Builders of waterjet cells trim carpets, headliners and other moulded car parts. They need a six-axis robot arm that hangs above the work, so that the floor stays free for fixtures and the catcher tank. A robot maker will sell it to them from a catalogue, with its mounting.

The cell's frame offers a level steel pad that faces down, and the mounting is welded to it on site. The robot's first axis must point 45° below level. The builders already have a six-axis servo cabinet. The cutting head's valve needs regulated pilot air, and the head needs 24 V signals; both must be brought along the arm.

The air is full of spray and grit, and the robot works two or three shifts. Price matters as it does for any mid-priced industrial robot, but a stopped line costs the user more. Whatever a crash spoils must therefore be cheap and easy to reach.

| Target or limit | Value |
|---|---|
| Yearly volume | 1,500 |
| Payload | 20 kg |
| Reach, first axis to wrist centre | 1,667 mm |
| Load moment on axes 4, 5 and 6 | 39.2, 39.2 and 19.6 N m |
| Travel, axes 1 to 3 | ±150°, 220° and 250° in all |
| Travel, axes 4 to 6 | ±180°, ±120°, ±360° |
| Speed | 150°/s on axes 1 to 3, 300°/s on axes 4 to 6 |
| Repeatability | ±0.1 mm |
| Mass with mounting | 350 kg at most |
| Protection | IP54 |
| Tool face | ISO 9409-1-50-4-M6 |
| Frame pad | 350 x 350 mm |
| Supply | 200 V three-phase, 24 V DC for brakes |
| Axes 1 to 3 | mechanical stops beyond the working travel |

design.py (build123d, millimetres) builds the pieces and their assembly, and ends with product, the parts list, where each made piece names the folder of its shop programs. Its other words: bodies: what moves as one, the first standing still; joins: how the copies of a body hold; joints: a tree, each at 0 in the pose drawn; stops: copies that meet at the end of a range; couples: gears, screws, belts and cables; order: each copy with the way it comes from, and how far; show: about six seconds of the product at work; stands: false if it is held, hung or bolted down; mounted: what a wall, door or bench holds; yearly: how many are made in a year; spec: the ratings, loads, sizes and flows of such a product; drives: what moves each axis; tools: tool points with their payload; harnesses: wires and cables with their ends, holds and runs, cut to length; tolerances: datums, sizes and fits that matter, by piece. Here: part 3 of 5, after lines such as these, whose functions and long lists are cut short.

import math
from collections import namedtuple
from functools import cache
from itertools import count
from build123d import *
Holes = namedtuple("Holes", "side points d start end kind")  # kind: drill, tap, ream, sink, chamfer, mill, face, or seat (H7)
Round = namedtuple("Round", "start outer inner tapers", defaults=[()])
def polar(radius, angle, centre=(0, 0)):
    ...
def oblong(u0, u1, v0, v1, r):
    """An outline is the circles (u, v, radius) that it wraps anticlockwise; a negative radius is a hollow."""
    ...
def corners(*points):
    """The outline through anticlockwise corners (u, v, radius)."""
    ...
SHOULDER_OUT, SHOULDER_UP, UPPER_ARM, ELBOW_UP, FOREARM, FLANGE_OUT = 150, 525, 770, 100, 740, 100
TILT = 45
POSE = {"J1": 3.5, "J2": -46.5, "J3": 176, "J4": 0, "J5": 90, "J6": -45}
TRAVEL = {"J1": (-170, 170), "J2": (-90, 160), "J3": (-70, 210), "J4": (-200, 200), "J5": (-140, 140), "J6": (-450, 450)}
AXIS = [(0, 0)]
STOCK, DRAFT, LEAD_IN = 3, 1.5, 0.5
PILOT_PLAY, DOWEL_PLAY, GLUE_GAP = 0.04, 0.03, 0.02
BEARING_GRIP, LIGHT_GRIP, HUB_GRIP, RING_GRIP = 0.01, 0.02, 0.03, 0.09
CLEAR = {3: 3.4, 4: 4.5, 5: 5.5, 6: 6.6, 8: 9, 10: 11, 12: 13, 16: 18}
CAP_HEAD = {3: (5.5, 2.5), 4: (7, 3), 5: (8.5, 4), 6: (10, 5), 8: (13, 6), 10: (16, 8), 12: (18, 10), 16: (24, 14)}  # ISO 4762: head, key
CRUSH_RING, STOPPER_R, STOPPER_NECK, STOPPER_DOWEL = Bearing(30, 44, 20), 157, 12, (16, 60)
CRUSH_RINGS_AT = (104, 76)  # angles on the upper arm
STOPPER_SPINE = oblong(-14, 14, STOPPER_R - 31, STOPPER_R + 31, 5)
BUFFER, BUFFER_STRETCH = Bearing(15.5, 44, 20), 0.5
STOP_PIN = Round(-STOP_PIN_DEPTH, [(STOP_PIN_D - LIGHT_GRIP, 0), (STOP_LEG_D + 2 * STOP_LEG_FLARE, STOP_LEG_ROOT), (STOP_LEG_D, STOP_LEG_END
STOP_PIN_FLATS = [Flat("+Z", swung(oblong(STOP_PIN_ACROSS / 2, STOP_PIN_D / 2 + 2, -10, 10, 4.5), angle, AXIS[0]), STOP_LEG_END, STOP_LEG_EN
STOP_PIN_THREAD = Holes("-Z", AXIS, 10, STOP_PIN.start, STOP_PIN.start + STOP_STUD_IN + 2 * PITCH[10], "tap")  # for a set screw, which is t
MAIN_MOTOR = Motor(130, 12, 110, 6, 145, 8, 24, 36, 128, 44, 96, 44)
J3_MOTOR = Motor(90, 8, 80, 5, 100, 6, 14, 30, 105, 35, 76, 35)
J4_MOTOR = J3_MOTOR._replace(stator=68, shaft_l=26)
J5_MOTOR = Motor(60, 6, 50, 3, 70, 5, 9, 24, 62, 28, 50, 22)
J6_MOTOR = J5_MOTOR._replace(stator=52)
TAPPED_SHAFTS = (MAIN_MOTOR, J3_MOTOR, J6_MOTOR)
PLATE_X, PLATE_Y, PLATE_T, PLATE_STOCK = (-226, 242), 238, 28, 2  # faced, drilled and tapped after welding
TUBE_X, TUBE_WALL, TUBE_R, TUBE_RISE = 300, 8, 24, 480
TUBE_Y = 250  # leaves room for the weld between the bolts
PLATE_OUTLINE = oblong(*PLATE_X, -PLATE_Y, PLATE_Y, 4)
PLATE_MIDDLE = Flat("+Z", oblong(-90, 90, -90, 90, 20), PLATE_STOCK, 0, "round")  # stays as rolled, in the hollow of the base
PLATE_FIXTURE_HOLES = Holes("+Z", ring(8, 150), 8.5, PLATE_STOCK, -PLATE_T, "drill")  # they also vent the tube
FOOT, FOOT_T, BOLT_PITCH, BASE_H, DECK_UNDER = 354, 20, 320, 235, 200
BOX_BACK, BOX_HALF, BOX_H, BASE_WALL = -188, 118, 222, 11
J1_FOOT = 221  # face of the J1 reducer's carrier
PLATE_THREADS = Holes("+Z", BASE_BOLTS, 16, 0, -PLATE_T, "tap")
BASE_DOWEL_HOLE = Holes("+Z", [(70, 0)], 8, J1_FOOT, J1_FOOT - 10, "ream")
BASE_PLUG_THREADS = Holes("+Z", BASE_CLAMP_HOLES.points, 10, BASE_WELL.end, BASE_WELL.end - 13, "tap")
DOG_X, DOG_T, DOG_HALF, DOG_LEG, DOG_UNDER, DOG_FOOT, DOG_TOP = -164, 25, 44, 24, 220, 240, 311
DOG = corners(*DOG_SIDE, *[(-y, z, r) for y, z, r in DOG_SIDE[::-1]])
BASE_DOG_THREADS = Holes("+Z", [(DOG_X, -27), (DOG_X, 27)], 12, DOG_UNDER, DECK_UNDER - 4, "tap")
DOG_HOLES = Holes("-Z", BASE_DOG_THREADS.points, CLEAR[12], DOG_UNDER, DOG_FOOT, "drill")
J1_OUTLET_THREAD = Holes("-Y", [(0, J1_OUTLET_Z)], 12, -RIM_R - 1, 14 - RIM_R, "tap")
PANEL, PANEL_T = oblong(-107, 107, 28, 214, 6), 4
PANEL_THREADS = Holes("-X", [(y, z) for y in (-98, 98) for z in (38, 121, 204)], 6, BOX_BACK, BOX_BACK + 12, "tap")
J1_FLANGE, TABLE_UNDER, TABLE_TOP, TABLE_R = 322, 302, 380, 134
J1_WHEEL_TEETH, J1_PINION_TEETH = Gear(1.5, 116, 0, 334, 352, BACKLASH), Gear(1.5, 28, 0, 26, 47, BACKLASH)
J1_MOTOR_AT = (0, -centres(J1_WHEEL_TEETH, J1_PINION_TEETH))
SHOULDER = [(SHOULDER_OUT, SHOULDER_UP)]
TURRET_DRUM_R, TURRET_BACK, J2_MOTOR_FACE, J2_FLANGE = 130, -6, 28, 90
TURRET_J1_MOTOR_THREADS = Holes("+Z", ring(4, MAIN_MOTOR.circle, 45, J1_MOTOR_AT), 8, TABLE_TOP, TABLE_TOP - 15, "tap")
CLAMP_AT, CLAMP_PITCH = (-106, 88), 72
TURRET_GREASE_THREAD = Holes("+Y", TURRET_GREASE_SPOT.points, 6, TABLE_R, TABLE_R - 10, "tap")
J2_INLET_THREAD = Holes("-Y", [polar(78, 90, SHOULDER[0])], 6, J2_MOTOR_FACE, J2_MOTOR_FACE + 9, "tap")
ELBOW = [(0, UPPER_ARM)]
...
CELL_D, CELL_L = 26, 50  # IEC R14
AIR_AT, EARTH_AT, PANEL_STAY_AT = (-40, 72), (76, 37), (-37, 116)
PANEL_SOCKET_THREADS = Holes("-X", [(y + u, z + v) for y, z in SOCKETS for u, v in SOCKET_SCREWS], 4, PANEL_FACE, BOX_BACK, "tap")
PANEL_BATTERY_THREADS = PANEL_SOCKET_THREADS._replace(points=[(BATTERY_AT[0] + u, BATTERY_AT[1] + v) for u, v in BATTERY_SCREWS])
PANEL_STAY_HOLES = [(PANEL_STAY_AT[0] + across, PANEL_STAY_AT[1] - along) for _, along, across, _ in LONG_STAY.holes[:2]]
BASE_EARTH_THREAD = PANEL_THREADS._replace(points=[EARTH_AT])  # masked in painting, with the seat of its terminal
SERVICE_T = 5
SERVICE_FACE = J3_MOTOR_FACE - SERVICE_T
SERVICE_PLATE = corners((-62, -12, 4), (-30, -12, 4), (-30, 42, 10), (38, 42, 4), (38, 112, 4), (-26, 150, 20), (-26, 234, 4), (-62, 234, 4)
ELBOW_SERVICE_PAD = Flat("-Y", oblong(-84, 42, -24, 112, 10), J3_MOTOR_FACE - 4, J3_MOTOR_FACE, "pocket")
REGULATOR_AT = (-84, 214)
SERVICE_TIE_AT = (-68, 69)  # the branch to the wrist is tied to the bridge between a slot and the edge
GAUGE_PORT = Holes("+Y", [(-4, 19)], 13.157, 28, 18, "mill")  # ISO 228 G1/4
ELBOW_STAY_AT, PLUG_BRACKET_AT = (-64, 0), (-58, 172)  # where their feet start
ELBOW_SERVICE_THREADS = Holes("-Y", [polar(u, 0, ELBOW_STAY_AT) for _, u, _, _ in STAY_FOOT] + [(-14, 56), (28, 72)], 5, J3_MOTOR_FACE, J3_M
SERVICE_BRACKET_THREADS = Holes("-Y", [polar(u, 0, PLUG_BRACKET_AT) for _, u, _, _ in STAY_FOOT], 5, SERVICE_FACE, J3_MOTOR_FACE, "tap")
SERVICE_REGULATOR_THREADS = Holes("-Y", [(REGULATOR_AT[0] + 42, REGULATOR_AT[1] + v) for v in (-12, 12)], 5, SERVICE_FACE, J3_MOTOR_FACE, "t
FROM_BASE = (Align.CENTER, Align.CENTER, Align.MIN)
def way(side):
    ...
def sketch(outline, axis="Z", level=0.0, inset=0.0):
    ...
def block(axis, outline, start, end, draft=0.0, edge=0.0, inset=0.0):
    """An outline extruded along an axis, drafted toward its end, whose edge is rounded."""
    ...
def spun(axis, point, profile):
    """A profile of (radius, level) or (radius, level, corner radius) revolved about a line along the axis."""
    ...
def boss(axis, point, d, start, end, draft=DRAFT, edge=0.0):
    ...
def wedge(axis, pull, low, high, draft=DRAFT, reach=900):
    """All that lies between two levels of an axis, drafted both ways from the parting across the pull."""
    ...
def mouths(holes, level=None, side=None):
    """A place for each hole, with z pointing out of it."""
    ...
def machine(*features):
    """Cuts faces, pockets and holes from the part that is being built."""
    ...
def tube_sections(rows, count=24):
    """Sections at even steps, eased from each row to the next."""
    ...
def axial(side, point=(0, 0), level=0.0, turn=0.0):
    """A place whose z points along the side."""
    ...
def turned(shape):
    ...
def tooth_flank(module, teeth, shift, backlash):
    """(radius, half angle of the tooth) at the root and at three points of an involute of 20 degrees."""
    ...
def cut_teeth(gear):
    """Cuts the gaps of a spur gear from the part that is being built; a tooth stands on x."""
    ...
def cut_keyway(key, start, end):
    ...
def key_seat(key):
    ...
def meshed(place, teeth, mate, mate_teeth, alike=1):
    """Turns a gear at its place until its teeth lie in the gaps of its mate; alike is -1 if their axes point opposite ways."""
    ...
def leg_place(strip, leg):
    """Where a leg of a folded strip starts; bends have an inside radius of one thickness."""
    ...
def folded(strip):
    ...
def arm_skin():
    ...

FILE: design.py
@cache
def arm_room():
    """The cups for both reducers, the hollow of the beam, and two core windows in its back."""
    side = [(66, 60, 12), (90, 120, 30), (59, 290, 200), (57, 600, 60), (70, 670, 20), (50, 730, 12)]
    beam = corners(*side, *[(-x, z, r) for x, z, r in side[::-1]])
    depth = corners((ARM_BACK + ARM_WALL, 40, 5), (154, 40, 5), (154, 100, 20), (176, 130, 20), (176, 750, 5), (144, 750, 5), (144, 670, 40), (ARM_BACK + ARM_WALL, 585, 40))
    with BuildPart() as room:
        add(block("Y", beam, ARM_PARTING, 175, 11, 6))
        add(block("Y", beam, ARM_PARTING, ARM_BACK + ARM_WALL + 1, 4, 6))
        add(block("X", depth, -120, 120), mode=Mode.INTERSECT)
        add(boss("Y", (0, 0), 192, ARM_BACK - 2, ARM_J2_FLOOR.end - STOCK, DRAFT, 3))
        add(boss("Y", ELBOW[0], 162, ARM_ELBOW_BACK - 2, ARM_J3_FLOOR.end - STOCK, DRAFT, 3))
        add([boss("Y", (0, z), 52, ARM_BACK - 2, ARM_BACK + 20) for z in ARM_WINDOWS])
        add(block("Y", STOPPER_SPINE, ARM_BACK, 180, inset=-10), mode=Mode.SUBTRACT)  # post round the stopper's dowels
    return room.part


def make_upper_arm():
    with BuildPart() as arm:
        add(arm_skin())
        add(arm_room(), mode=Mode.SUBTRACT)
        machine(ARM_J2_FLOOR, ARM_J2_SEAT, ARM_J3_FLOOR, ARM_J3_SEAT, ARM_J2_DOWEL_HOLE, ARM_J3_DOWEL_HOLE, ARM_PLUG_SEATS)
        machine(ARM_STOP_PAD, ARM_STOP_DOWEL_HOLES, ARM_STOP_THREAD)
        machine(ARM_J2_SPOT, ARM_J2_RECESS, ARM_J2_HOLES, ARM_J2_PLUGS)
        machine(ARM_J3_SPOT, ARM_J3_MOUTH, ARM_J3_HOLES, ARM_J3_PLUG, ARM_COVER_PADS, ARM_COVER_THREADS)
    return arm.part


@cache
def elbow_skin():
    y, z = J4_MOTOR_AT
    with BuildPart() as skin:
        add(block("X", GEARBOX, 110, 215) & wedge("X", "Y", GEARBOX_BACK, GEARBOX_FRONT + 6, 1.1))
        add(spun("X", J4_AT, [(0, 76), (53, 77.2, 3), (53, 130), (0, 130)]))  # boss for the rear J4 bearing
        add(block("Y", oblong(J4_MOTOR_FACE - 6, 160, z - 49, z + 49, 9), 0, y - 47, 1.1, 4))  # J4 motor pad
        add(block("Y", oblong(114, 140, 76, 120, 8), 0, J4_SHAFT_AT[0] - 24, DRAFT, 4))  # boss for the countershaft
        add(block("Y", ELBOW_WEB, J3_MOTOR_FACE - STOCK, 92, DRAFT, 4))
        add(block("Y", J3_MOTOR_BOSS, J3_MOTOR_FACE - STOCK, 84, DRAFT, 4))
        add(boss("Y", J3_MOTOR_AT, ELBOW_PINION_ROOM.d + 18, 80, ELBOW_PINION_ROOM.end + 8, DRAFT, 4))  # wall round the J3 pinion
        add(boss("Y", ELBOW_STOP_SPOT.points[0], BUFFER.outside + 6, 88, ELBOW_STOP_SPOT.start, 5))
        add(spun("Y", (0, 0), [(0, J3_MOTOR_FACE - STOCK), (74, J3_MOTOR_FACE - STOCK, 10), (ELBOW_DRUM_R + 1, 76, 10), (ELBOW_DRUM_R, J3_FLANGE + STOCK), (0, J3_FLANGE + STOCK)]))
        add(boss("Y", (0, 0), ELBOW_GEAR_ROOM.d - 5, J3_FLANGE + STOCK, ELBOW_GEAR_ROOM.end + STOCK, 3, 4), mode=Mode.SUBTRACT)
    return skin.part


@cache
def elbow_room():
    with BuildPart() as room:
        add(block("X", GEAR_ROOM, GEARBOX_FRONT + 8, GEARBOX_FLOOR, 0, 3))
        add(boss("X", J4_AT, J4_CORE_D, 74, GEARBOX_FLOOR + 5, 0))
    return room.part


def make_elbow_housing():
    with BuildPart() as housing:
        add(elbow_skin())
        add(elbow_room(), mode=Mode.SUBTRACT)
        machine(ELBOW_FRONT, ELBOW_SHAFT_SEAT, ELBOW_SHAFT_RELIEF, ELBOW_COVER_THREADS, ELBOW_DOWEL_HOLES)
        machine(ELBOW_THRUST_LAND, ELBOW_J4_BEARING_SEAT, ELBOW_THRUST_THREADS)
        machine(ELBOW_FACE, ELBOW_J3_SEAT, ELBOW_GEAR_ROOM, ELBOW_BEARING_SEAT, ELBOW_SEAL_SEAT, ELBOW_THROAT, ELBOW_J3_THREADS)
        machine(ELBOW_MOTOR_PAD, ELBOW_J3_PILOT, ELBOW_PINION_ROOM, ELBOW_J3_MOTOR_THREADS)
        machine(ELBOW_SERVICE_PAD, ELBOW_SERVICE_THREADS, J3_INLET_THREAD, J3_INLET_WAY)
        machine(ELBOW_STOP_SPOT, ELBOW_STOP_SEAT, ELBOW_STOP_THREAD)
        machine(ELBOW_CAP_FACE, ELBOW_J4_LEAD_IN, ELBOW_CAP_THREADS, ELBOW_J4_PAD, ELBOW_J4_PILOT, ELBOW_J4_PINION_ROOM, ELBOW_J4_MOTOR_THREADS)
    return housing.part


@cache
def gearbox_cover_skin():
    with BuildPart() as skin:
        add(block("X", GEARBOX, GEARBOX_FACE + STOCK, GEARBOX_FRONT - STOCK, DRAFT))
        add(block("X", LID_BOSS, GEARBOX_FRONT - STOCK, LID_BOSS_FACE.end - STOCK, 3, inset=1))
        add(boss("X", J4_AT, 108, GEARBOX_FACE + STOCK, LID_BOSS_FACE.end - STOCK, -2), mode=Mode.SUBTRACT)
    return skin.part


def make_gearbox_cover():
    with BuildPart() as cover:
        add(gearbox_cover_skin())
        add(block("X", LID_FRONT.outline, GEARBOX_FRONT - 4, GEARBOX_FRONT) - block("X", LID_BOSS, 170, 210), mode=Mode.SUBTRACT)  # joint face
        machine(LID_FRONT, LID_SEAL_SEAT, LID_BEARING_SEAT, LID_THROAT, LID_SCREW_SPOTS, LID_SCREW_HOLES, LID_GREASE_THREADS)
        machine(LID_BOSS_FACE, LID_SHAFT_MOUTH, LID_PLUG_SEAT, LID_SHAFT_SEAT, LID_SHAFT_THROAT, LID_DOWEL_HOLES)
    return cover.part


@cache
def forearm_skin():
    with BuildPart() as skin:
        loft(tube_sections(FOREARM_ROWS))
        add(block("Y", oblong(436, 660, -46.5, 46.5, 11), 5, 60) & wedge("Y", "Z", 0, SIDE_FACE + 4))  # pad for the side cover
        add(block("Y", CHEEK, CHEEK_IN - 4, -14, 22))  # the cheek runs out into the tube
        add(wedge("X", "Z", FOREARM_END - STOCK + 0.1, FORK_ROOT, 1.1), mode=Mode.INTERSECT)
        add(block("Y", CHEEK, -100, -40, inset=-0.3) & wedge("Y", "Z", CHEEK_OUT - 4, CHEEK_IN + 1, 1.1))
        for side in (1, -1):  # land for the J5 seal
            add(block("Z", corners((FOREARM - 50, -56, 2), (FOREARM + 50, -56, 2), (FOREARM + 36, -38, 4), (FOREARM - 36, -38, 4)), 0, side * 60, 1.1) & boss("Y", WRIST[0], SEAL_LAND_D, -60, -30, 0))
        add([Pos(FOREARM, 0, 0) * Rot(0, angle, 0) * boss("X", (0, 0), SCOOP_D, *SCOOP_SPAN, 0) for angle in TRAVEL["J5"]], mode=Mode.SUBTRACT)
    return skin.part


@cache
def forearm_rooms():
    """The tube with the J5 motor's room, and the gear room in the cheek."""
    with BuildPart() as room:
        add(spun("X", (0, 0), [(0, FOREARM_END - 5), (27, FOREARM_END - 5), (27, 234), (FOREARM_BORE / 2, 250, 10), (FOREARM_BORE / 2, 450, 20), (31, 472), (0, 472)]))
        add(block("Y", MOTOR_ROOM, SIDE_FACE + 6, J5_FLOOR + STOCK))
        add(block("Y", oblong(444, 556, -33, 33, 6), 0, J5_FLOOR - 3, 0, 3))
    return room.part, block("Y", CHEEK, CHEEK_OUT - 6, CHEEK_FLOOR - 2, 0, 1.5, inset=10) - boss("Y", J5_INLET_AT, 16, CHEEK_FLOOR, CHEEK_OUT - STOCK)


def make_forearm():
    with BuildPart() as forearm:
        add(forearm_skin())
        add(forearm_rooms(), mode=Mode.SUBTRACT)
        machine(FOREARM_CHEEK_FACE, FOREARM_CHEEK_FLOOR, FOREARM_J5_SEAT, FOREARM_RETAINER_THREADS)
        machine(FOREARM_SHAFT_SEAT, FOREARM_SHAFT_RELIEF, FOREARM_PIN_HOLE, FOREARM_BEVEL_SEAT, FOREARM_BEVEL_THROAT)
        machine(FOREARM_CHEEK_THREADS, FOREARM_DOWEL_HOLES, *FOREARM_CASE_SPOTS, FOREARM_CASE_HOLES, FOREARM_CASE_DOWEL_HOLES, FOREARM_GREASE_WAY, FOREARM_GREASE_RETURNS)
        machine(FOREARM_SIDE_FACE, FOREARM_SIDE_THREADS, FOREARM_SIDE_DOWEL_HOLES, FOREARM_CASE_PAD, FOREARM_BOSS_FACE, FOREARM_SEAL_SEAT)
        machine(FOREARM_BUTT, FOREARM_SEAT, FOREARM_THREADS, FOREARM_BUTT_DOWEL_HOLE)
    return forearm.part


@cache
def side_cover_skin():
    sole = SIDE_COVER_FOOT - STOCK
    crown = corners((420, 40, 2), (800, 40, 2), (800, 70, 2), (755, 83, 60), (486, 83, 30), (420, 62, 2))
    with BuildPart() as skin:
        add(block("Y", SIDE_COVER, sole, SIDE_COVER_TOP, 3, 8))
        add(block("Z", crown, -60, 60), mode=Mode.INTERSECT)
    return skin.part


def side_cover_room():
    return block("Y", SIDE_HOLLOW, SIDE_COVER_FOOT - STOCK, SIDE_COVER_TOP - 6, 3, 10)


def make_side_cover():
    with BuildPart() as cover:
        add(side_cover_skin())
        add(side_cover_room(), mode=Mode.SUBTRACT)
        machine(SIDE_COVER_SOLE, SIDE_COVER_THREADS, SIDE_COVER_SPOTS, SIDE_COVER_HOLES)
    return cover.part


@cache
def wrist_skin():
    outline = oblong(WRIST_REAR - 4, WRIST_FRONT + 4, -WRIST_HALF_Z - 0.5, WRIST_HALF_Z + 0.5, 5)
    with BuildPart() as skin:
        add([block("Y", outline, 0, side * WRIST_HALF_Y, DRAFT, 3) for side in (1, -1)])
        add(boss("Y", (0, 0), WRIST_HUB_D + 6, -WRIST_HALF_Y + 1, WRIST_HUB_FACE.end - STOCK))
        add(boss("Y", (0, 0), WRIST_NECK_D + 6, WRIST_HALF_Y - 1, WRIST_NECK_END + STOCK))
    return skin.part


@cache
def wrist_room():
    with BuildPart() as room:
        add(block("X", WRIST_ROOM, WRIST_REAR - 6, J6_MOTOR_FACE - STOCK))
        add(boss("X", (0, 0), J6_MOTOR.pilot - 6, 0, WRIST_FRONT + 6, 0))
    return room.part


def make_wrist_body():
    with BuildPart() as wrist:
        add(wrist_skin())
        add(wrist_room(), mode=Mode.SUBTRACT)
        for d, side in ((WRIST_HUB_D, -1), (WRIST_NECK_D, 1)):  # journals for the two seal sleeves
            add(spun("Y", (0, 0), [(d / 2, side * WRIST_HALF_Y), (45, side * WRIST_HALF_Y), (45, side * 65), (d / 2, side * 65)]), mode=Mode.SUBTRACT)
        machine(WRIST_FRONT_FACE, WRIST_J6_SEAT, WRIST_PILOT, WRIST_J6_THREADS, WRIST_MOTOR_THREADS)
        machine(WRIST_REAR_FACE, WRIST_MOTOR_PAD, WRIST_CAP_THREADS)
        machine(WRIST_HUB_FACE, WRIST_HUB_SEAT, WRIST_HUB_THREADS, WRIST_DOWEL_HOLE, WRIST_NECK_FACE, WRIST_NECK_BORE, WRIST_CLIP_THREAD)
    return wrist.part


@cache
def motor_cap_skin():
    return block("X", oblong(-WRIST_HALF_Y, WRIST_HALF_Y, -WRIST_HALF_Z, WRIST_HALF_Z, 5), WRIST_REAR + STOCK, WRIST_TAIL, 1.1, CAP_EDGE)


def motor_cap_room():
    return block("X", WRIST_ROOM, WRIST_REAR + STOCK, WRIST_TAIL + 7, 2, 5, inset=-0.5)

def make_motor_cap():
    with BuildPart() as cap:
        add(motor_cap_skin())
        add(motor_cap_room(), mode=Mode.SUBTRACT)
        machine(CAP_SOLE, CAP_SPOTS, CAP_HOLES)
    return cap.part


# ---- Pedestal
def make_mounting_plate():
    with BuildPart() as plate:
        extrude(sketch(PLATE_OUTLINE), -PLATE_T)
        extrude(sketch(PLATE_MIDDLE.outline), PLATE_STOCK)
        machine(PLATE_THREADS, PLATE_FIXTURE_HOLES)
    return plate.part


def make_pedestal_tube():
    with BuildPart() as tube:
        with BuildSketch(Plane.XY.offset(TUBE_RISE)):
            RectangleRounded(TUBE_X, TUBE_Y, TUBE_R)
            RectangleRounded(TUBE_X - 2 * TUBE_WALL, TUBE_Y - 2 * TUBE_WALL, TUBE_R - TUBE_WALL, mode=Mode.SUBTRACT)
        extrude(amount=-TUBE_RISE - TUBE_X)
        split(bisect_by=Plane.XY.rotated((0, TILT, 0)))
    return tube.part


# ---- Gears, shafts and tubes
def make_j1_cable_tube():
    with BuildPart() as tube:
        add(turned(J1_TUBE))
        machine(J1_TUBE_HOLES)
    return tube.part


def make_j1_centre_gear():
    with BuildPart() as gear:
        add(turned(J1_WHEEL))
        machine(J1_WHEEL_SPOTS, J1_WHEEL_HOLES)
        cut_teeth(J1_WHEEL_TEETH)
    return gear.part


def make_j1_pinion():
    with BuildPart() as pinion:
        add(turned(J1_PINION))
        cut_keyway(MOTOR_KEYS[MAIN_MOTOR.shaft], J1_PINION.start, J1_PINION_TEETH.end)
        cut_teeth(J1_PINION_TEETH)
    return pinion.part


def make_j3_cable_tube():
    with BuildPart() as tube:
        add(turned(J3_TUBE))
        machine(J3_TUBE_HOLES)
    return tube.part


def make_j3_centre_gear():
    with BuildPart() as gear:
        add(turned(J3_WHEEL))
        machine(J3_WHEEL_SPOTS, J3_WHEEL_HOLES)
        cut_teeth(J3_WHEEL_TEETH)
    return gear.part


def make_j3_pinion():
    with BuildPart() as pinion:
        add(turned(J3_PINION))
        cut_keyway(MOTOR_KEYS[J3_MOTOR.shaft], J3_PINION.start, J3_PINION_TEETH.end)
        cut_teeth(J3_PINION_TEETH)
    return pinion.part


def make_j4_pinion():
    with BuildPart() as pinion:
        add(turned(J4_PINION))
        machine(J4_PINION_THREAD)
        cut_teeth(J4_PINION_TEETH)
    return pinion.part


def make_j4_countershaft():
    with BuildPart() as shaft:
        add(turned(J4_SHAFT))
        machine(key_seat(J4_SHAFT_KEY))
        cut_teeth(J4_SHAFT_TEETH)
    return shaft.part


def make_j4_first_wheel():
    with BuildPart() as wheel:
        add(turned(J4_FIRST))
        cut_keyway(J4_SHAFT_KEY, J4_FIRST.start, J4_SHAFT_TEETH.start)
        cut_teeth(J4_FIRST_TEETH)
    return wheel.part


def make_j4_output_wheel():
    with BuildPart() as wheel:
        add(turned(J4_WHEEL))
        machine(J4_WHEEL_HOLES)
        cut_teeth(J4_WHEEL_TEETH)
    return wheel.part


def make_j4_spindle():
    with BuildPart() as spindle:
        add(turned(J4_SPINDLE))
        machine(J4_SPINDLE_HOLES, J4_SPINDLE_DOWEL_HOLE)
    return spindle.part


def make_j4_thrust_ring():
    with BuildPart() as thrust_ring:
        add(turned(THRUST_RING))
        machine(THRUST_RING_HOLES, THRUST_RING_SINKS)
    return thrust_ring.part


def make_j4_seal_cap():
    with BuildPart() as cap:
        add(turned(SEAL_CAP))
        machine(SEAL_CAP_SPOTS, SEAL_CAP_HOLES, SEAL_CAP_THREADS)
    return cap.part


def make_junction_box():
    with BuildPart() as box:
        add(turned(JUNCTION_BOX))
        machine(JUNCTION_SOCKET_HOLES, JUNCTION_HOLES)
    return box.part


def make_stop_pin():
    with BuildPart() as pin:
        add(turned(STOP_PIN))
        machine(*STOP_PIN_FLATS, STOP_PIN_THREAD)
    return pin.part


def make_j5_input_shaft():
    with BuildPart() as shaft:
        add(turned(J5_INPUT))
        machine(key_seat(J5_INPUT_KEY))
        cut_teeth(J5_INPUT_TEETH)
    return shaft.part


def make_j5_idler():
    with BuildPart() as idler:
        add(turned(J5_IDLER))
        cut_teeth(J5_IDLER_TEETH)
    return idler.part


def make_j5_idler_pin():
    with BuildPart() as pin:
        add(turned(J5_PIN))
    return pin.part


def make_j5_countershaft():
    with BuildPart() as shaft:
        add(turned(J5_SHAFT))
        machine(key_seat(J5_SHAFT_KEY))
        cut_teeth(J5_SHAFT_TEETH)
    return shaft.part


def make_j5_first_wheel():
    with BuildPart() as wheel:
        add(turned(J5_FIRST))
        cut_keyway(J5_SHAFT_KEY, J5_FIRST.start, J5_FIRST_TEETH.end)
        cut_teeth(J5_FIRST_TEETH)
    return wheel.part


def make_j5_output_wheel():
    with BuildPart() as wheel:
        add(turned(J5_WHEEL))
        machine(J5_WHEEL_SPOTS, J5_WHEEL_HOLES, J5_WHEEL_DOWEL_HOLE)
        cut_teeth(J5_WHEEL_TEETH)
    return wheel.part


def make_j5_seal_sleeve():
    with BuildPart() as sleeve:
        add(turned(J5_SLEEVE))
    return sleeve.part


def make_neck_sleeve():
    with BuildPart() as sleeve:
        add(turned(NECK_SLEEVE))
    return sleeve.part


def make_neck_seal_housing():
    with BuildPart() as housing:
        add(turned(NECK_HOUSING))
        machine(NECK_HOUSING_HOLES)
    return housing.part


def make_tool_flange():
    with BuildPart() as flange:
        add(turned(TOOL_FLANGE))
        machine(FLANGE_SPOTS, FLANGE_HOLES, FLANGE_THREADS, FLANGE_PIN_HOLE)
    return flange.part


def make_splash_ring():
    with BuildPart() as splash_ring:
        add(turned(SPLASH_RING))
    return splash_ring.part


def make_adapter_disc():
    with BuildPart() as adapter:
        add(turned(ADAPTER))
        machine(ADAPTER_SPOTS, ADAPTER_HOLES, ADAPTER_PIN_HOLES, ADAPTER_THREADS)
    return adapter.part


# ---- Milled pieces
def make_bevel_case():
    with BuildPart() as case:
        add(block("Y", BEVEL_CASE, J5_FLOOR, BEVEL_CASE_TOP))
        machine(CASE_ROOM, CASE_THREADS, CASE_DOWEL_HOLES, CASE_GREASE_WAY, CASE_PILOT, CASE_THROAT, CASE_MOTOR_THREADS)
    return case.part


def make_cheek_cover():
    with BuildPart() as cover:
        add(block("Y", CHEEK, CHEEK_OUT, CHEEK_TOP))
        machine(*PLATE_SEATS, *PLATE_RELIEFS, PLATE_PIN_HOLE, PLATE_DOWEL_HOLES, PLATE_SCREW_HOLES)
        machine(PLATE_SCREW_SPOTS, PLATE_GREASE_THREADS)
    return cover.part


def stopper_outline():
    with BuildSketch(mode=Mode.PRIVATE) as outline:
        add(sketch(STOPPER_SPINE))
        with BuildLine(mode=Mode.PRIVATE) as necks:
            CenterArc((0, 0), STOPPER_R, CRUSH_RINGS_AT[1], CRUSH_RINGS_AT[0] - CRUSH_RINGS_AT[1])
        SlotArc(necks.wire(), STOPPER_NECK)
        middles = [polar(STOPPER_R, angle) for angle in CRUSH_RINGS_AT]
        with Locations(*middles):
            Circle(CRUSH_RING.outside / 2)
        fillet([v for v in outline.vertices() if abs(abs(Vector(v).length - STOPPER_R) - STOPPER_NECK / 2) < 0.01], 1)
        with Locations(*middles):
            Circle(CRUSH_RING.bore / 2, mode=Mode.SUBTRACT)
    return Plane.XZ.offset(-STOPPER_FACE) * outline.sketch.face()


def make_j2_stopper():
    with BuildPart() as stopper:
        extrude(stopper_outline(), CRUSH_RING.width, dir=way("+Y"))
        machine(STOPPER_DOWEL_HOLES, STOPPER_SPOT, STOPPER_HOLE)
    return stopper.part


def make_stop_dog():
    with BuildPart() as dog:
        add(block("X", DOG, DOG_X - DOG_T / 2, DOG_X + DOG_T / 2))
        machine(DOG_HOLES)
    return dog.part


# ---- Sheet metal
def make_harness_cover():
    with BuildPart() as cover:
        add(folded(HARNESS_COVER))
    return cover.part


def make_cable_clamp():
    with BuildPart() as clamp:
        add(folded(CLAMP))
    return clamp.part


def make_cable_guard():
    with BuildPart() as guard:
        add(folded(GUARD))
    return guard.part


def make_cable_stay():
    with BuildPart() as stay:
        add(folded(STAY))
    return stay.part


def make_long_cable_stay():
    with BuildPart() as stay:
        add(folded(LONG_STAY))
    return stay.part


def make_elbow_cable_stay():
    with BuildPart() as stay:
        add(folded(ELBOW_STAY))
    return stay.part


def make_plug_bracket():
    with BuildPart() as bracket:
        add(folded(PLUG_BRACKET))
    return bracket.part


def make_connector_panel():
    with BuildPart() as panel:
        with BuildSketch(Plane.YZ.offset(PANEL_FACE)):
            add(sketch(PANEL))
            with Locations(*SOCKETS):
                RectangleRounded(*SOCKET_CUTOUT, 2, mode=Mode.SUBTRACT)
            with Locations(BATTERY_AT):
                RectangleRounded(BATTERY_BOX + 1, BATTERY_BOX + 1, 4, mode=Mode.SUBTRACT)
            with Locations(AIR_AT):
                Circle(7.25, mode=Mode.SUBTRACT)
            with Locations(*PANEL_THREADS.points, EARTH_AT):
                Circle(CLEAR[6] / 2, mode=Mode.SUBTRACT)
            with Locations(*PANEL_STAY_HOLES):
                Circle(CLEAR[5] / 2, mode=Mode.SUBTRACT)
        extrude(amount=PANEL_T)
        machine(PANEL_SOCKET_THREADS, PANEL_BATTERY_THREADS)
    return panel.part


def make_service_plate():
    with BuildPart() as plate:
        with BuildSketch(Plane.XZ.offset(-J3_MOTOR_FACE)):
            add(sketch(SERVICE_PLATE))
            with Locations(*ELBOW_SERVICE_THREADS.points):
                Circle(CLEAR[5] / 2, mode=Mode.SUBTRACT)
            with Locations(polar(8, 45, SERVICE_TIE_AT)):
                SlotOverall(14, 6, rotation=-45, mode=Mode.SUBTRACT)
        extrude(amount=SERVICE_T)
        machine(SERVICE_REGULATOR_THREADS, SERVICE_BRACKET_THREADS)
    return plate.part


def make_side_plate():
    with BuildPart() as plate:
        with BuildSketch(Plane.XZ.offset(-SIDE_COVER_FOOT)):
            add(sketch(SIDE_COVER))
            add(sketch(SIDE_WINDOW), mode=Mode.SUBTRACT)  # cable window and tie slots
            with Locations(TIE_AT), GridLocations(0, 18, 1, 2):
                SlotOverall(10, 4, mode=Mode.SUBTRACT)
            with Locations(*SIDE_SCREWS):
                Circle(CLEAR[5] / 2, mode=Mode.SUBTRACT)
            with Locations(*SIDE_COVER_THREADS.points):
                Circle(CLEAR[4] / 2, mode=Mode.SUBTRACT)
            with Locations(*WRIST):
                Circle(NECK_SPIGOT_D / 2, mode=Mode.SUBTRACT)
        extrude(amount=SIDE_PLATE_T)
        machine(SIDE_CLIP_THREAD, SIDE_HOUSING_THREADS, SIDE_DOWEL_HOLES)
    return plate.part


def make_j5_retainer():
    with BuildPart() as retainer:
        with BuildSketch():
            Circle(RETAINER_D / 2)
            Circle(RETAINER_BORE / 2, mode=Mode.SUBTRACT)
        extrude(amount=RETAINER_T)
        machine(RETAINER_HOLES, RETAINER_SINKS)
    return retainer.part


# ---- Bought units
def make_unit_part(shape, *features, key=None):
    with BuildPart() as part:
        add(turned(shape))
        machine(*features)
        if key:
            cut_keyway(key, shape.start, shape.inner[0][1])
    return part.part


def motor_section(motor):
    """A square whose corners are cut back to let the screws by."""
    corner = motor.circle - CAP_HEAD[motor.screw][0] - 2
    with BuildSketch() as section:
        Rectangle(motor.square, motor.square)
        Rectangle(corner, corner, rotation=45, mode=Mode.INTERSECT)
    return section.sketch


def motor_sockets(motor):
    """The mouths of the power and the pulse coder socket; the small motors have flush sockets or lead exits."""
    stand = 12 * (motor.square > 60)
    return (motor.square / 2 + stand, 0, 16 - motor.stator), (motor.cap / 2 + stand, 0, -motor.stator - motor.brake - motor.cap_l / 2)

@cache
def make_stator(motor):
    with BuildPart() as stator:
        extrude(motor_section(motor), -motor.stator)
        with Locations((0, 0, -(motor.stator + motor.flange) / 2)), PolarLocations(motor.square / 2, 3, 90, 270), GridLocations(1, motor.square / 8, 1, 3):
            Box(3, motor.square / 24, motor.stator - motor.flange - 16, mode=Mode.SUBTRACT)  # cooling grooves
        with BuildSketch():
            RectangleRounded(motor.square, motor.square, motor.square / 9 + 1)
            with PolarLocations(motor.circle / 2, 4, 45):
                Circle(CLEAR[motor.screw] / 2, mode=Mode.SUBTRACT)
        extrude(amount=-motor.flange)
        Cylinder((motor.pilot - PILOT_PLAY) / 2, motor.pilot_h, align=FROM_BASE)
        journal, gap = motor.shaft / 2 + 3.05, motor.square / 4 + 0.5
        add(spun("Z", (0, 0), [(0, 9), (journal, 9), (journal, -12), (gap, -12), (gap, 6 - motor.stator), (journal, 6 - motor.stator), (journal, -motor.stator), (0, -motor.stator)]), mode=Mode.SUBTRACT)
        x, _, z = motor_sockets(motor)[0]
        if x > motor.square / 2:
            add(boss("X", (0, z), 22, motor.square / 2 - 2, x, 0))
    return stator.part


def shaft_thread(motor):
    d = {24: 6, 14: 5, 9: 3}[motor.shaft]
    return Holes("+Z", AXIS, d, motor.shaft_l, motor.shaft_l - min(12, 3 * d), "tap")


@cache
def make_rotor(motor):
    journal = motor.shaft + 6
    with BuildPart() as rotor:
        add(turned(Round(-motor.stator - motor.brake - 8, [(journal, 6.1 - motor.stator), (motor.square / 2, -12.1), (journal, motor.pilot_h + 3), (motor.shaft, motor.shaft_l)], [])))
        if motor is J4_MOTOR:
            with Locations((motor.shaft / 2, 0, 12)):
                Box(2, motor.shaft, 20, align=FROM_BASE, mode=Mode.SUBTRACT)  # flat for the set screw
        elif motor is J5_MOTOR:
            machine(key_seat(MOTOR_KEYS[motor.shaft]))  # its key goes in after the pinion's shim
        else:
            add(make_key(MOTOR_KEYS[motor.shaft]))
        if motor in TAPPED_SHAFTS:
            machine(shaft_thread(motor))
    return rotor.part


@cache
def make_brake(motor):
    with BuildPart() as brake:
        extrude(motor_section(motor), -motor.brake)
        chamfer(brake.edges().filter_by(Plane.XY), 1)
        Cylinder(motor.shaft / 2 + 3.05, 2 * motor.brake, mode=Mode.SUBTRACT)
    return brake.part


@cache
def make_pulse_coder(motor):
    half, mouth = motor.cap / 2, motor_sockets(motor)[1][0]
    with BuildPart() as coder:
        add(block("Z", oblong(-half, half, -half, half, 0.6 * half), 0, -motor.cap_l, 0, 4))
        Cylinder(motor.shaft / 2 + 3.05, 18, mode=Mode.SUBTRACT)
        if mouth > half:
            add(boss("X", (0, -motor.cap_l / 2), 16, half - 2, mouth, 0))
    return coder.part


def make_key(key):
    with BuildPart(mode=Mode.PRIVATE) as part:
        add(block("X", key_seat(key).outline, key_seat(key).end, key_seat(key).end + key.height))
    return part.part


def make_bevel_gear(teeth, mate, hub, key, play):
    """A straight bevel gear with its apex at the origin, lying toward -z."""
    cone, reach = math.atan2(teeth, mate), BEVEL_MODULE * math.hypot(teeth, mate) / 2
    virtual, inner = BEVEL_MODULE * teeth / 2 / math.cos(cone), 1 - BEVEL_FACE / reach
    on_back_cone = lambda r: (r * math.cos(cone), (r - virtual) * math.sin(cone) - reach * math.cos(cone))
    root, _, middle, top = tooth_flank(BEVEL_MODULE, teeth / math.cos(cone), 0, BEVEL_BACKLASH)
    side = [(r, 180 / teeth - math.degrees(half) / math.cos(cone)) for r, half in (root, middle, (top[0] + 0.15, top[1]))]
    gap = [Vector(*polar(on_back_cone(r)[0], angle), on_back_cone(r)[1]) for r, angle in side + [(r, -angle) for r, angle in side[::-1]]]
    heel, crown = on_back_cone(root[0] - 0.8), on_back_cone(top[0])
    toe = [(r * inner, z * inner) for r, z in (crown, heel)]
    with BuildPart() as gear:
        add(spun("Z", (0, 0), [(0, heel[1] - 2), (heel[0], heel[1] - 2), heel, crown, *toe, (0, toe[1][1])]))
        with PolarLocations(0, teeth, 180 / teeth):
            add(Solid.make_loft([Wire.make_polygon([p * k for p in gap]) for k in (1.02, inner - 0.02)], ruled=True), clean=False, mode=Mode.SUBTRACT)
        add(turned(hub))
        Cylinder((key.shaft + play) / 2, 100, mode=Mode.SUBTRACT)
        cut_keyway(key, hub.start, hub.outer[-1][1] + 4 * (teeth > mate))
    return gear.part


@cache
def make_ring(bore, outside, width):
    """A bearing ring, lip seal or washer."""
    with BuildPart() as part:
        Cylinder(outside / 2, width, align=FROM_BASE)
        Cylinder(bore / 2, width, align=FROM_BASE, mode=Mode.SUBTRACT)
    return part.part


def inner_ring(bearing):
    return make_ring(bearing.bore, bearing.bore + 0.32 * (bearing.outside - bearing.bore), bearing.width)


def outer_ring(bearing):
    return make_ring(bearing.bore + 0.36 * (bearing.outside - bearing.bore), bearing.outside, bearing.width)


def make_o_ring(bore, cord):
    with BuildPart() as part:
        Torus((bore + cord) / 2, cord / 2)
    return part.part


@cache
def make_screw(standard, d, length):
    head, key = CAP_HEAD[d]
    with BuildPart() as screw:
        with Locations((0, 0, -length)):
            Cylinder(d / 2, length, align=FROM_BASE)
        chamfer(screw.edges().sort_by(Axis.Z)[0], min(0.6, 0.12 * d))
        if standard == "ISO4762":
            Cylinder(head / 2, d, align=FROM_BASE)
            chamfer(screw.edges().sort_by(Axis.Z)[-1], 0.1 * d)
        if standard == "ISO10642":
            with Locations((0, 0, -0.62 * d)):
                Cone(d / 2, 1.12 * d, 0.62 * d, align=FROM_BASE)
        with BuildSketch(Plane.XY.offset(d * (standard == "ISO4762"))):
            RegularPolygon({"ISO4762": key, "ISO10642": key - 0.5, "ISO4026": d / 2}[standard] / 2, 6, major_radius=False)
        extrude(amount=-0.5 * d, mode=Mode.SUBTRACT)
    return screw.part


@cache
def make_nut(d, across, height):
    with BuildPart() as nut:
        with BuildSketch():
            RegularPolygon(across / 2, 6, major_radius=False)
            Circle(d / 2, mode=Mode.SUBTRACT)
        extrude(amount=height)
    return nut.part


@cache
def make_lock_nut():  # ISO 7040 M5
    with BuildPart() as nut:
        add(make_nut(5, 8, 4.7))
        add(spun("Z", (0, 0), [(2.5, 4.7), (3.75, 4.7), (3.2, 6.2), (2.5, 6.2)]))
    return nut.part


@cache
def make_dowel(d, length):
    with BuildPart() as dowel:
        Cylinder(d / 2, length, align=FROM_BASE)
        chamfer(dowel.edges().filter_by(GeomType.CIRCLE), min(d / 10, 1))
    return dowel.part


@cache
def make_diamond_pin(d, shank, head):
    """The head stands on z = 0. It is relieved along x, and bears on two lands across it."""
    with BuildPart() as pin:
        Cylinder((d - DOWEL_PLAY) / 2, head, align=FROM_BASE)
        chamfer(pin.edges().sort_by(Axis.Z)[-1], d / 10)
        with BuildSketch():
            Polygon((0.4 * d, 0), (0, 0.7 * d), (-0.4 * d, 0), (0, -0.7 * d), align=None)
        extrude(amount=head, mode=Mode.INTERSECT)
        with Locations((0, 0, -shank)):
            Cylinder((d + LIGHT_GRIP) / 2, shank, align=FROM_BASE)
        chamfer(pin.edges().sort_by(Axis.Z)[0], d / 10)
    return pin.part


def make_spindle_nut():  # with a locking insert
    with BuildPart() as nut:
        add(turned(Round(0, [(J4_NUT.outside, J4_NUT.width - 2), (59, J4_NUT.width)], [(J4_NUT.bore, J4_NUT.width)])))
        with PolarLocations(J4_NUT.outside / 2, 4):
            Box(5, 6, J4_NUT.width, align=FROM_BASE, mode=Mode.SUBTRACT)
    return nut.part


def make_clamp_liner():
    with BuildPart() as liner:
        with BuildSketch(Plane.XZ), Locations((0, LINER[2] / 2)):
            RectangleRounded(LINER[0], LINER[2], 2)
            Circle(LINER_BORE / 2, mode=Mode.SUBTRACT)
        extrude(amount=LINER[1] / 2, both=True)
    return liner.part


def make_clip_spacer():
    with BuildPart() as spacer:
        with BuildSketch():
            RegularPolygon(3.5, 6, major_radius=False)
        extrude(amount=CLIP_SPACER)
        add(boss("Z", (0, 0), SPACER_THREAD.d, 0, -6, 0))
        machine(SPACER_THREAD)
    return spacer.part


def clip_middle(size):
    return 0, size.reach, size.bore / 2 + size.thickness + 0.5


def make_p_clip(size):
    with BuildPart() as clip:
        with BuildSketch(Plane.YZ):
            with Locations((size.reach / 2 - size.width / 4, size.thickness / 2)):
                Rectangle(size.reach + size.width / 2, size.thickness)
            with Locations(clip_middle(size)[1:]):
                Circle(size.bore / 2 + size.thickness)
                Circle(size.bore / 2, mode=Mode.SUBTRACT)
        extrude(amount=size.width / 2, both=True)
        Cylinder(CLEAR[size.screw] / 2, size.thickness, align=FROM_BASE, mode=Mode.SUBTRACT)
    return clip.part


def make_core_plug(seat):  # DIN 443
    depth = abs(seat.end - seat.start)
    with BuildPart() as plug:
        add(turned(Round(-depth, [(seat.d + RING_GRIP, 0)], [(0, 1.5 - depth), (seat.d - 3, 0)])))
    return plug.part


def make_grease_nipple():
    with BuildPart() as nipple:
        add(spun("Z", (0, 0), [(0.8, -5.5), (3, -5.5), (3, 3), (2.4, 6), (3.25, 8), (2, 10.5), (0.8, 10.5)]))
        with BuildSketch():
            RegularPolygon(4.5, 6, major_radius=False)
            Circle(2, mode=Mode.SUBTRACT)
        extrude(amount=3)
    return nipple.part


def make_bulkhead_fitting(bore):
    """A push-in air union, or a round socket, with an M14 neck."""
    with BuildPart() as fitting:
        add(turned(Round(-16, [(14, 0), (19, 4), (14, 16)], [(bore, 16)])))
    return fitting.part


def make_panel_socket():
    with BuildPart() as socket:
        with BuildSketch():
            RectangleRounded(93, 43, 4)
            with Locations(*SOCKET_SCREWS):
                Circle(CLEAR[4] / 2, mode=Mode.SUBTRACT)
        extrude(amount=4)
        add(block("Z", oblong(-36.5, 36.5, -21.5, 21.5, 5), 4, SOCKET_H))
        add(block("Z", FRAME, -PANEL_T, 0))  # collar in the panel's cut-out
        add(block("Z", FRAME, INSERT_THREADS.start, SOCKET_H, inset=-FRAME_PLAY / 2), mode=Mode.SUBTRACT)
        chamfer(socket.faces().sort_by(Axis.Z)[-1].inner_wires()[0].edges(), LEAD_IN)
        add(block("Z", SOCKET_THROAT, -PANEL_T, SOCKET_H), mode=Mode.SUBTRACT)
        machine(INSERT_THREADS)
    return socket.part


def make_insert(modules):  # the crimp contacts are left out of their cavities
    with BuildPart() as insert:
        add(block("Z", FRAME, INSERT_THREADS.start, FRAME_TOP))
        machine(Holes("+Z", INSERT_THREADS.points, CLEAR[3], FRAME_TOP, INSERT_THREADS.start, "drill"))
        start = -FRAME_SLOTS * SLOT_L / 2
        for module in modules:
            length = module.slots * SLOT_L
            with Locations((start + length / 2, 0, MODULE_BACK)):
                Box(length - MODULE_GAP, MODULE_W, MODULE_H, align=FROM_BASE)
            for k, contacts in enumerate(module.rows):
                with Locations((start + length * (k + 0.5) / len(module.rows), 0, MODULE_BACK)), GridLocations(0, module.pitch, 1, contacts):
                    Cylinder(module.cavity / 2, MODULE_H, align=FROM_BASE, mode=Mode.SUBTRACT)
            start += length
    return insert.part


def make_locking_lever():
    with BuildPart() as lever:
        add(block("Z", oblong(-37.8, 37.8, -24, 24, 6), SOCKET_H - 6, SOCKET_H + 6))
        add(block("Z", oblong(-36.5, 36.5, -21.5, 21.5, 5), 0, 2 * SOCKET_H), mode=Mode.SUBTRACT)
        with Locations((-40, 0, SOCKET_H)):
            Box(70, 60, 20, mode=Mode.SUBTRACT)
        for side in (1, -1):  # cheeks and their pivots
            add(block("Y", [(4, SOCKET_H - 14, 7), (2, SOCKET_H + 3, 9)], side * 21.5, side * 23.5))
            add([boss("Y", p, 7, side * 23, side * 27, 0, 1) for p in ((4, SOCKET_H - 14), (0, SOCKET_H + 5))])
    return lever.part


def make_hood(thread):
    with BuildPart() as hood:
        add(block("Z", oblong(-36.5, 36.5, -21.5, 21.5, 5), 0, 24))
        with BuildSketch(Plane.XY.offset(24)):
            RectangleRounded(73, 43, 5)
        with BuildSketch(Plane.XY.offset(HOOD_H)):
            RectangleRounded(62, 39, 7)
        loft()
        add(block("Z", oblong(-9, 9, -21.4, 21.4, 1), 24, HOOD_H - 8))  # raised field on both sides
        for side in (1, -1):  # sunk field and two ribs on both ends
            add(block("X", oblong(-11, 11, HOOD_H - 22, HOOD_H - 5, 2), side * 37, side * 30.8), mode=Mode.SUBTRACT)
            add([block("X", oblong(y - 4, y + 4, 20, HOOD_H - 28, 1), side * 30, side * 36.4) for y in (-10, 10)])
        add(block("Z", FRAME, 0, 8.5, inset=-FRAME_PLAY), mode=Mode.SUBTRACT)
        add(boss("Z", (0, 0), thread, HOOD_H, HOOD_H - 12, 0), mode=Mode.SUBTRACT)
    return hood.part


def make_gland(thread, top):
    with BuildPart() as gland:
        add(turned(Round(-8, [(thread, 0), (thread + 2, top - 6), (thread - 2, top)], [])))
        for level, height in ((0, 5), (top - 19, 11)):
            with BuildSketch(Plane.XY.offset(level)):
                RegularPolygon(0.6 * thread, 6, major_radius=False)
            extrude(amount=height)
    return gland.part


def make_battery_box():
    with BuildPart() as box:
        with BuildSketch():
            RectangleRounded(BATTERY_BOX + 6, BATTERY_BOX + 22, 5)
            with Locations(*BATTERY_SCREWS):
                Circle(CLEAR[4] / 2, mode=Mode.SUBTRACT)
        extrude(amount=BATTERY_FLANGE_T)
        with BuildSketch():
            RectangleRounded(BATTERY_BOX, BATTERY_BOX, 5)
        extrude(amount=-CELL_L)
        with Locations((0, 0, CELL_TOP - CELL_L)), GridLocations(CELL_D + 1.5, CELL_D + 1.5, 2, 2):
            Cylinder(CELL_D / 2 + 0.2, CELL_L, align=FROM_BASE, mode=Mode.SUBTRACT)
        add([boss("Z", p, 9, 0, CELL_TOP, 0) for p in BATTERY_LID_THREADS.points])
        machine(BATTERY_LID_THREADS)
    return box.part


def make_battery_lid():
    with BuildPart() as lid:
        with BuildSketch():
            RectangleRounded(BATTERY_BOX + 1, BATTERY_BOX + 1, 8)
            SlotOverall(BATTERY_BOX + 22, 12, rotation=90)
            with Locations(*BATTERY_LID_THREADS.points):
                Circle(CLEAR[4] / 2, mode=Mode.SUBTRACT)
        extrude(amount=BATTERY_LID_T)
        with BuildSketch():
            RectangleRounded(BATTERY_BOX + 1, BATTERY_BOX + 1, 8)
            RectangleRounded(BATTERY_BOX - 3, BATTERY_BOX - 3, 6, mode=Mode.SUBTRACT)
        extrude(amount=BATTERY_FLANGE_T - CELL_TOP)
    return lid.part


def make_regulator():
    """Drawn on its mounting lug; the knob points to -x and the gauge to +y."""
    with BuildPart() as regulator:
        with BuildSketch():
            with Locations((32, 0)):
                RectangleRounded(40, 38, 3)
            with Locations((42, -12), (42, 12)):
                Circle(CLEAR[5] / 2, mode=Mode.SUBTRACT)
        extrude(amount=3)
        add(block("X", oblong(-19, 19, 0, 38, 6), -18, 18))
        add(spun("X", (0, 19), [(0, -18), (17, -18), (16, -32), (14, -32), (14, -34), (15, -34), (14, -54, 3), (0, -54)]))
        add(boss("Y", GAUGE_PORT.points[0], 18, 18, GAUGE_PORT.start, 0))
        machine(GAUGE_PORT)
        add(boss("Z", (0, 0), 14, 38, 50, 0))  # inlet
        add(boss("Z", (-2, 0), 17, 0, -20, 0, 4))  # outlet elbow
        add(boss("Y", (-2, -12), 13, 0, -24, 0))
    return regulator.part


def make_gauge():
    with BuildPart() as gauge:
        add(spun("Z", (0, 0), [(0, -8), (GAUGE_PORT.d / 2, -8), (GAUGE_PORT.d / 2, 0), (21, 0, 3), (21, 22), (0, 22)]))
    return gauge.part


def make_gauge_bezel():
    with BuildPart() as bezel:
        add(spun("Z", (0, 0), [(0, 6), (21, 6), (21, 0), (22, 0), (22, 8, 1.5), (19, 8), (19, 7), (0, 7)]))
    return bezel.part


# ---- Where the links stand
ON_BASE = Pos(0, 0, TURRET_DRUM_R) * Rot(0, TILT - 180, 0) * Rot(0, 0, 180) * Pos(-SHOULDER_OUT, 0, -SHOULDER_UP)
ON_TURRET = ON_BASE * Rot(0, 0, POSE["J1"])
ON_ARM = ON_TURRET * Pos(SHOULDER_OUT, 0, SHOULDER_UP) * Rot(0, POSE["J2"], 0)
ON_ELBOW = ON_ARM * Pos(0, 0, UPPER_ARM) * Rot(0, -POSE["J3"], 0)
ON_FOREARM = ON_ELBOW * Pos(0, 0, ELBOW_UP) * Rot(POSE["J4"], 0, 0)
ON_WRIST = ON_FOREARM * Pos(FOREARM, 0, 0) * Rot(0, POSE["J5"], 0)
ON_FLANGE = ON_WRIST * Rot(POSE["J6"], 0, 0)
ON_J1, ON_J2, ON_J3 = ON_TURRET, ON_TURRET * axial("+Y", SHOULDER[0]), ON_ELBOW * axial("+Y")
ON_J2_CARRIER, ON_J3_CARRIER = ON_ARM * axial("+Y"), ON_ARM * axial("+Y", ELBOW[0])
ON_J4, ON_SPINDLE = ON_ELBOW * axial("+X", J4_AT), ON_FOREARM * axial("+X")
ON_J5, ON_J5_WHEEL = ON_FOREARM * axial("-Y", WRIST[0]), ON_WRIST * axial("-Y")
ON_NECK_HOUSING, ON_NECK = ON_FOREARM * axial("+Y", WRIST[0]), ON_WRIST * axial("+Y")
ON_J6, ON_TOOL = ON_WRIST * axial("+X"), ON_FLANGE * axial("+X")

# ---- Motors, their sockets on x, and the gears in mesh
MOTORS = {
    "J1": (MAIN_MOTOR, ON_TURRET * axial("-Z", J1_MOTOR_AT, TABLE_TOP, 180)),
    "J2": (MAIN_MOTOR, ON_TURRET * axial("+Y", SHOULDER[0], J2_MOTOR_FACE, 90)),
    "J3": (J3_MOTOR, ON_ELBOW * axial("+Y", J3_MOTOR_AT, J3_MOTOR_FACE, 90 - J3_MOTOR_WAY)),
    "J4": (J4_MOTOR, ON_ELBOW * axial("+X", J4_MOTOR_AT, J4_MOTOR_FACE, -90)),
    "J5": (J5_MOTOR, ON_FOREARM * axial("+X", (J5_MOTOR_Y, 0), J5_MOTOR_FACE)),
    "J6": (J6_MOTOR, ON_WRIST * axial("+X", (0, 0), J6_MOTOR_FACE)),
}
ON_MOTOR = {axis: place for axis, (_, place) in MOTORS.items()}
ON_BRAKE = {axis: place * Pos(0, 0, -motor.stator) for axis, (motor, place) in MOTORS.items()}
ON_CODER = {axis: ON_BRAKE[axis] * Pos(0, 0, -motor.brake) for axis, (motor, _) in MOTORS.items()}
ON_J1_PINION = meshed(ON_MOTOR["J1"], J1_PINION_TEETH.teeth, ON_J1, J1_WHEEL_TEETH.teeth, -1)
ON_J3_PINION = meshed(ON_MOTOR["J3"], J3_PINION_TEETH.teeth, ON_J3, J3_WHEEL_TEETH.teeth)
ON_J4_SHAFT = meshed(ON_ELBOW * axial("+X", J4_SHAFT_AT), J4_SHAFT_TEETH.teeth, ON_SPINDLE, J4_WHEEL_TEETH.teeth)
ON_J4_PINION = meshed(ON_ELBOW * axial("+X", J4_MOTOR_AT), J4_PINION_TEETH.teeth, ON_J4_SHAFT, J4_FIRST_TEETH.teeth)
ON_J5_SHAFT = meshed(ON_FOREARM * axial("-Y", (J5_SHAFT_X, 0)), J5_SHAFT_TEETH.teeth, ON_J5_WHEEL, J5_WHEEL_TEETH.teeth)
ON_J5_IDLER = meshed(ON_FOREARM * axial("-Y", (J5_IDLER_X, 0)), J5_IDLER_TEETH.teeth, ON_J5_SHAFT, J5_FIRST_TEETH.teeth)
ON_J5_INPUT = meshed(ON_FOREARM * axial("-Y", (J5_INPUT_X, 0)), J5_INPUT_TEETH.teeth, ON_J5_IDLER, J5_IDLER_TEETH.teeth)
ON_BEVEL_WHEEL = ON_J5_INPUT * Pos(0, 0, -J5_MOTOR_Y) * Rot(180, 0, 0)
ON_J5_ROTOR = meshed(ON_MOTOR["J5"], BEVEL_TEETH[0], ON_BEVEL_WHEEL, BEVEL_TEETH[1])
BEVEL_PINION_HUB = Round(J5_MOTOR_FACE + 6 + PINION_SHIM.width - J5_INPUT_X, [(17, -26)], [])
BEVEL_WHEEL_HUB = Round(BEVEL_SHIM.width - 36, [(14, -34), (20, -12)], [])

# ---- Sheet metal and fittings
ON_COVER = ON_ARM * Plane((0, COVER_UNDER, COVER_MIDDLE - HARNESS_COVER.legs[1] / 2), (0, 0, 1), (0, 1, 0)).location * leg_place(HARNESS_COVER, 1).inverse()
COVER_ENDS = [ON_COVER * leg_place(HARNESS_COVER, leg) * Pos(along, 0, 0) for leg, along, _, _ in HARNESS_COVER.holes[4::2]]
CLAMP_MIDDLE = Pos(-CLAMP_PITCH / 2 - CLAMP.holes[0][1], 0, 0)
ON_CLAMPS = [ON_TURRET * Pos(*CLAMP_AT, TABLE_TOP + GUARD.thickness)] + [end * Rot(180, 0, 90) for end in COVER_ENDS]
CLAMP_SCREWS = [end * Pos(0, s * CLAMP_PITCH / 2, 0) for end in COVER_ENDS for s in (1, -1)]
ON_GUARD = ON_TURRET * Plane((0, GUARD_EDGE, TABLE_TOP), (0, -1, 0), (0, 0, 1)).location
ON_STAYS = [ON_TURRET * axial("-Y", (-90, GUARD_STAY_Z), 45), ON_ELBOW * axial("-Y", ELBOW_STAY_AT, SERVICE_FACE)]
ON_PLUG_BRACKET = ON_ELBOW * axial("-Y", PLUG_BRACKET_AT, SERVICE_FACE)
ON_TOOL_SOCKET = ON_PLUG_BRACKET * leg_place(PLUG_BRACKET, 1) * Pos(PLUG_BRACKET.holes[2][1], 0, 0) * Rot(180, 0, 0)
ON_WRIST_SOCKETS = [ON_J4 * mouth for mouth in mouths(JUNCTION_SOCKET_HOLES, JUNCTION_END, "-Z")]  # pulse coders of J5 and J6, then their power
ON_LONG_STAY = ON_BASE * axial("+X", PANEL_STAY_AT, BOX_BACK, -90)
ON_HARNESS_CLIPS = [place * leg_place(stay, 1) * Pos(*stay.holes[2][1:3]) * lie for place, stay, lie in (
    (ON_LONG_STAY, LONG_STAY, Pos(0, 0, STAY.thickness)), (ON_STAYS[0], STAY, Rot(180, 0, -90)), (ON_STAYS[1], ELBOW_STAY, Rot(180, 0, 180)))]
ON_SOCKETS = [ON_BASE * axial("-X", at, PANEL_FACE) for at in SOCKETS]
ON_BATTERY = ON_BASE * axial("-X", BATTERY_AT, PANEL_FACE)
ON_AIR_UNION = ON_BASE * axial("-X", AIR_AT, PANEL_FACE)
BULKHEADS = [(ON_AIR_UNION, PANEL_T), (ON_TOOL_SOCKET, PLUG_BRACKET.thickness)] + [(place, JUNCTION_WALL) for place in ON_WRIST_SOCKETS]
ON_STOP_PIN = ON_ELBOW * mouths(ELBOW_STOP_SEAT)[0]
ON_LEAD_CLIPS = [ON_FOREARM * axial("+Y", SIDE_CLIP_THREAD.points[0], SIDE_COVER_FOOT + CLIP_SPACER), ON_WRIST * axial("+Y", WRIST_CLIP_THREAD.points[0], WRIST_NECK_END, 180)]
ON_REGULATOR = ON_ELBOW * axial("-Y", REGULATOR_AT, SERVICE_FACE)
ON_GAUGE = ON_REGULATOR * mouths(GAUGE_PORT)[0]
NIPPLES = [ON_TURRET * mouths(TURRET_GREASE_THREAD)[0], ON_ELBOW * mouths(LID_GREASE_THREADS)[0], ON_FOREARM * mouths(PLATE_GREASE_THREADS)[0],
           ON_TURRET * mouths(J2_INLET_THREAD)[0], ON_ELBOW * mouths(J3_INLET_THREAD)[0]]


def seats(frame, holes, grip=0.0):
    """Where the screws for these threads bear, that far above their mouths."""
    return [frame * mouth * Pos(0, 0, grip) for mouth in mouths(holes)]


def facing(place, target):
    """The place, turned about its z until its x points at the target."""
    there = (place.inverse() * target).position
    return place * Rot(0, 0, math.degrees(math.atan2(there.Y, there.X)))


def stay_seats(place, level=STAY.thickness, stay=STAY):
    return [place * Pos(along, across, level) for _, along, across, _ in stay.holes[:2]]


STAY_NUTS = [place * Rot(180, 0, 0) for place in stay_seats(ON_STAYS[0], -GUARD.thickness)] + stay_seats(ON_LONG_STAY, stay=LONG_STAY)
# Each carrier is centred by its pilot and clocked by a diamond pin, whose relief points at the axis
CARRIER_DOWELS = [facing(seats(frame, hole)[0], axis) for frame, hole, axis in ((ON_BASE, BASE_DOWEL_HOLE, ON_BASE), (ON_ARM, ARM_J2_DOWEL_HOLE, ON_ARM), (ON_ARM, ARM_J3_DOWEL_HOLE, ON_ELBOW))]
# Gearbox cover, cheek cover, side plate and bevel case each stand on a dowel and a diamond pin, whose relief points at the dowel
GEARBOX_PINS, CHEEK_PINS, SIDE_PINS = seats(ON_ELBOW, ELBOW_DOWEL_HOLES), seats(ON_FOREARM, FOREARM_DOWEL_HOLES), seats(ON_FOREARM, FOREARM_SIDE_DOWEL_HOLES)
CASE_PINS = seats(ON_FOREARM, CASE_DOWEL_HOLES._replace(side="+Y"))

# ---- Screws: standard, thread, length and places. Cap screws are of class 12.9 and go in with thread locker, plugs with sealant.
# The carrier screws of J2 and J3 bear on the arm's spot faces, and are tightened to 36 and 30 kN only: under 300 MPa, which A356-T6 bears.
SCREWS = {
    "Base bolt": ("ISO4762", 16, 50, seats(ON_BASE, PLATE_THREADS, FOOT_T + 3)),
    "Deck plug": ("ISO4026", 10, 10, seats(ON_BASE, BASE_PLUG_THREADS)),
    "Panel screw": ("ISO4762", 6, 12, seats(ON_BASE, PANEL_THREADS, PANEL_T)),
    "Earth screw": ("ISO4762", 6, 12, seats(ON_BASE, BASE_EARTH_THREAD, PANEL_T)),
    "Socket screw": ("ISO4762", 4, 8, seats(ON_BASE, PANEL_SOCKET_THREADS, 4)),
    "Insert screw": ("ISO4762", 3, 8, [seat for place in ON_SOCKETS for seat in seats(place, INSERT_THREADS, FRAME_T)]),
    "Battery screw": ("ISO4762", 4, 8, seats(ON_BASE, PANEL_BATTERY_THREADS, BATTERY_FLANGE_T)),
    "Battery lid screw": ("ISO4762", 4, 10, seats(ON_BATTERY, BATTERY_LID_THREADS, BATTERY_LID_T)),
    "Base stay screw": ("ISO4762", 5, 16, [place * Rot(180, 0, 0) for place in stay_seats(ON_LONG_STAY, -PANEL_T, LONG_STAY)]),
    "J1 carrier screw": ("ISO4762", 10, 40, seats(ON_BASE, J1_CARRIER_THREADS, J1_FOOT - DECK_UNDER)),
    "J1 tube screw": ("ISO4762", 4, 12, seats(ON_BASE, J1_TUBE_HOLES)),
    "J1 case screw": ("ISO4762", 10, 30, seats(ON_J1, J1_CASE_HOLES)),
    "J1 gear screw": ("ISO4762", 5, 20, seats(ON_J1, J1_WHEEL_HOLES)),
    "J1 motor screw": ("ISO4762", 8, 25, seats(ON_TURRET, TURRET_J1_MOTOR_THREADS, MAIN_MOTOR.flange)),
    "J1 pinion screw": ("ISO4762", 6, 16, [ON_J1_PINION * Pos(0, 0, J1_WASHER_SEAT + J1_WASHER.width)]),  # with thread locker
    "J1 grease plug": ("ISO4026", 12, 12, seats(ON_BASE, J1_OUTLET_THREAD)),
    "Dog screw": ("ISO4762", 12, 40, seats(ON_BASE, BASE_DOG_THREADS, DOG_FOOT - DOG_UNDER)),
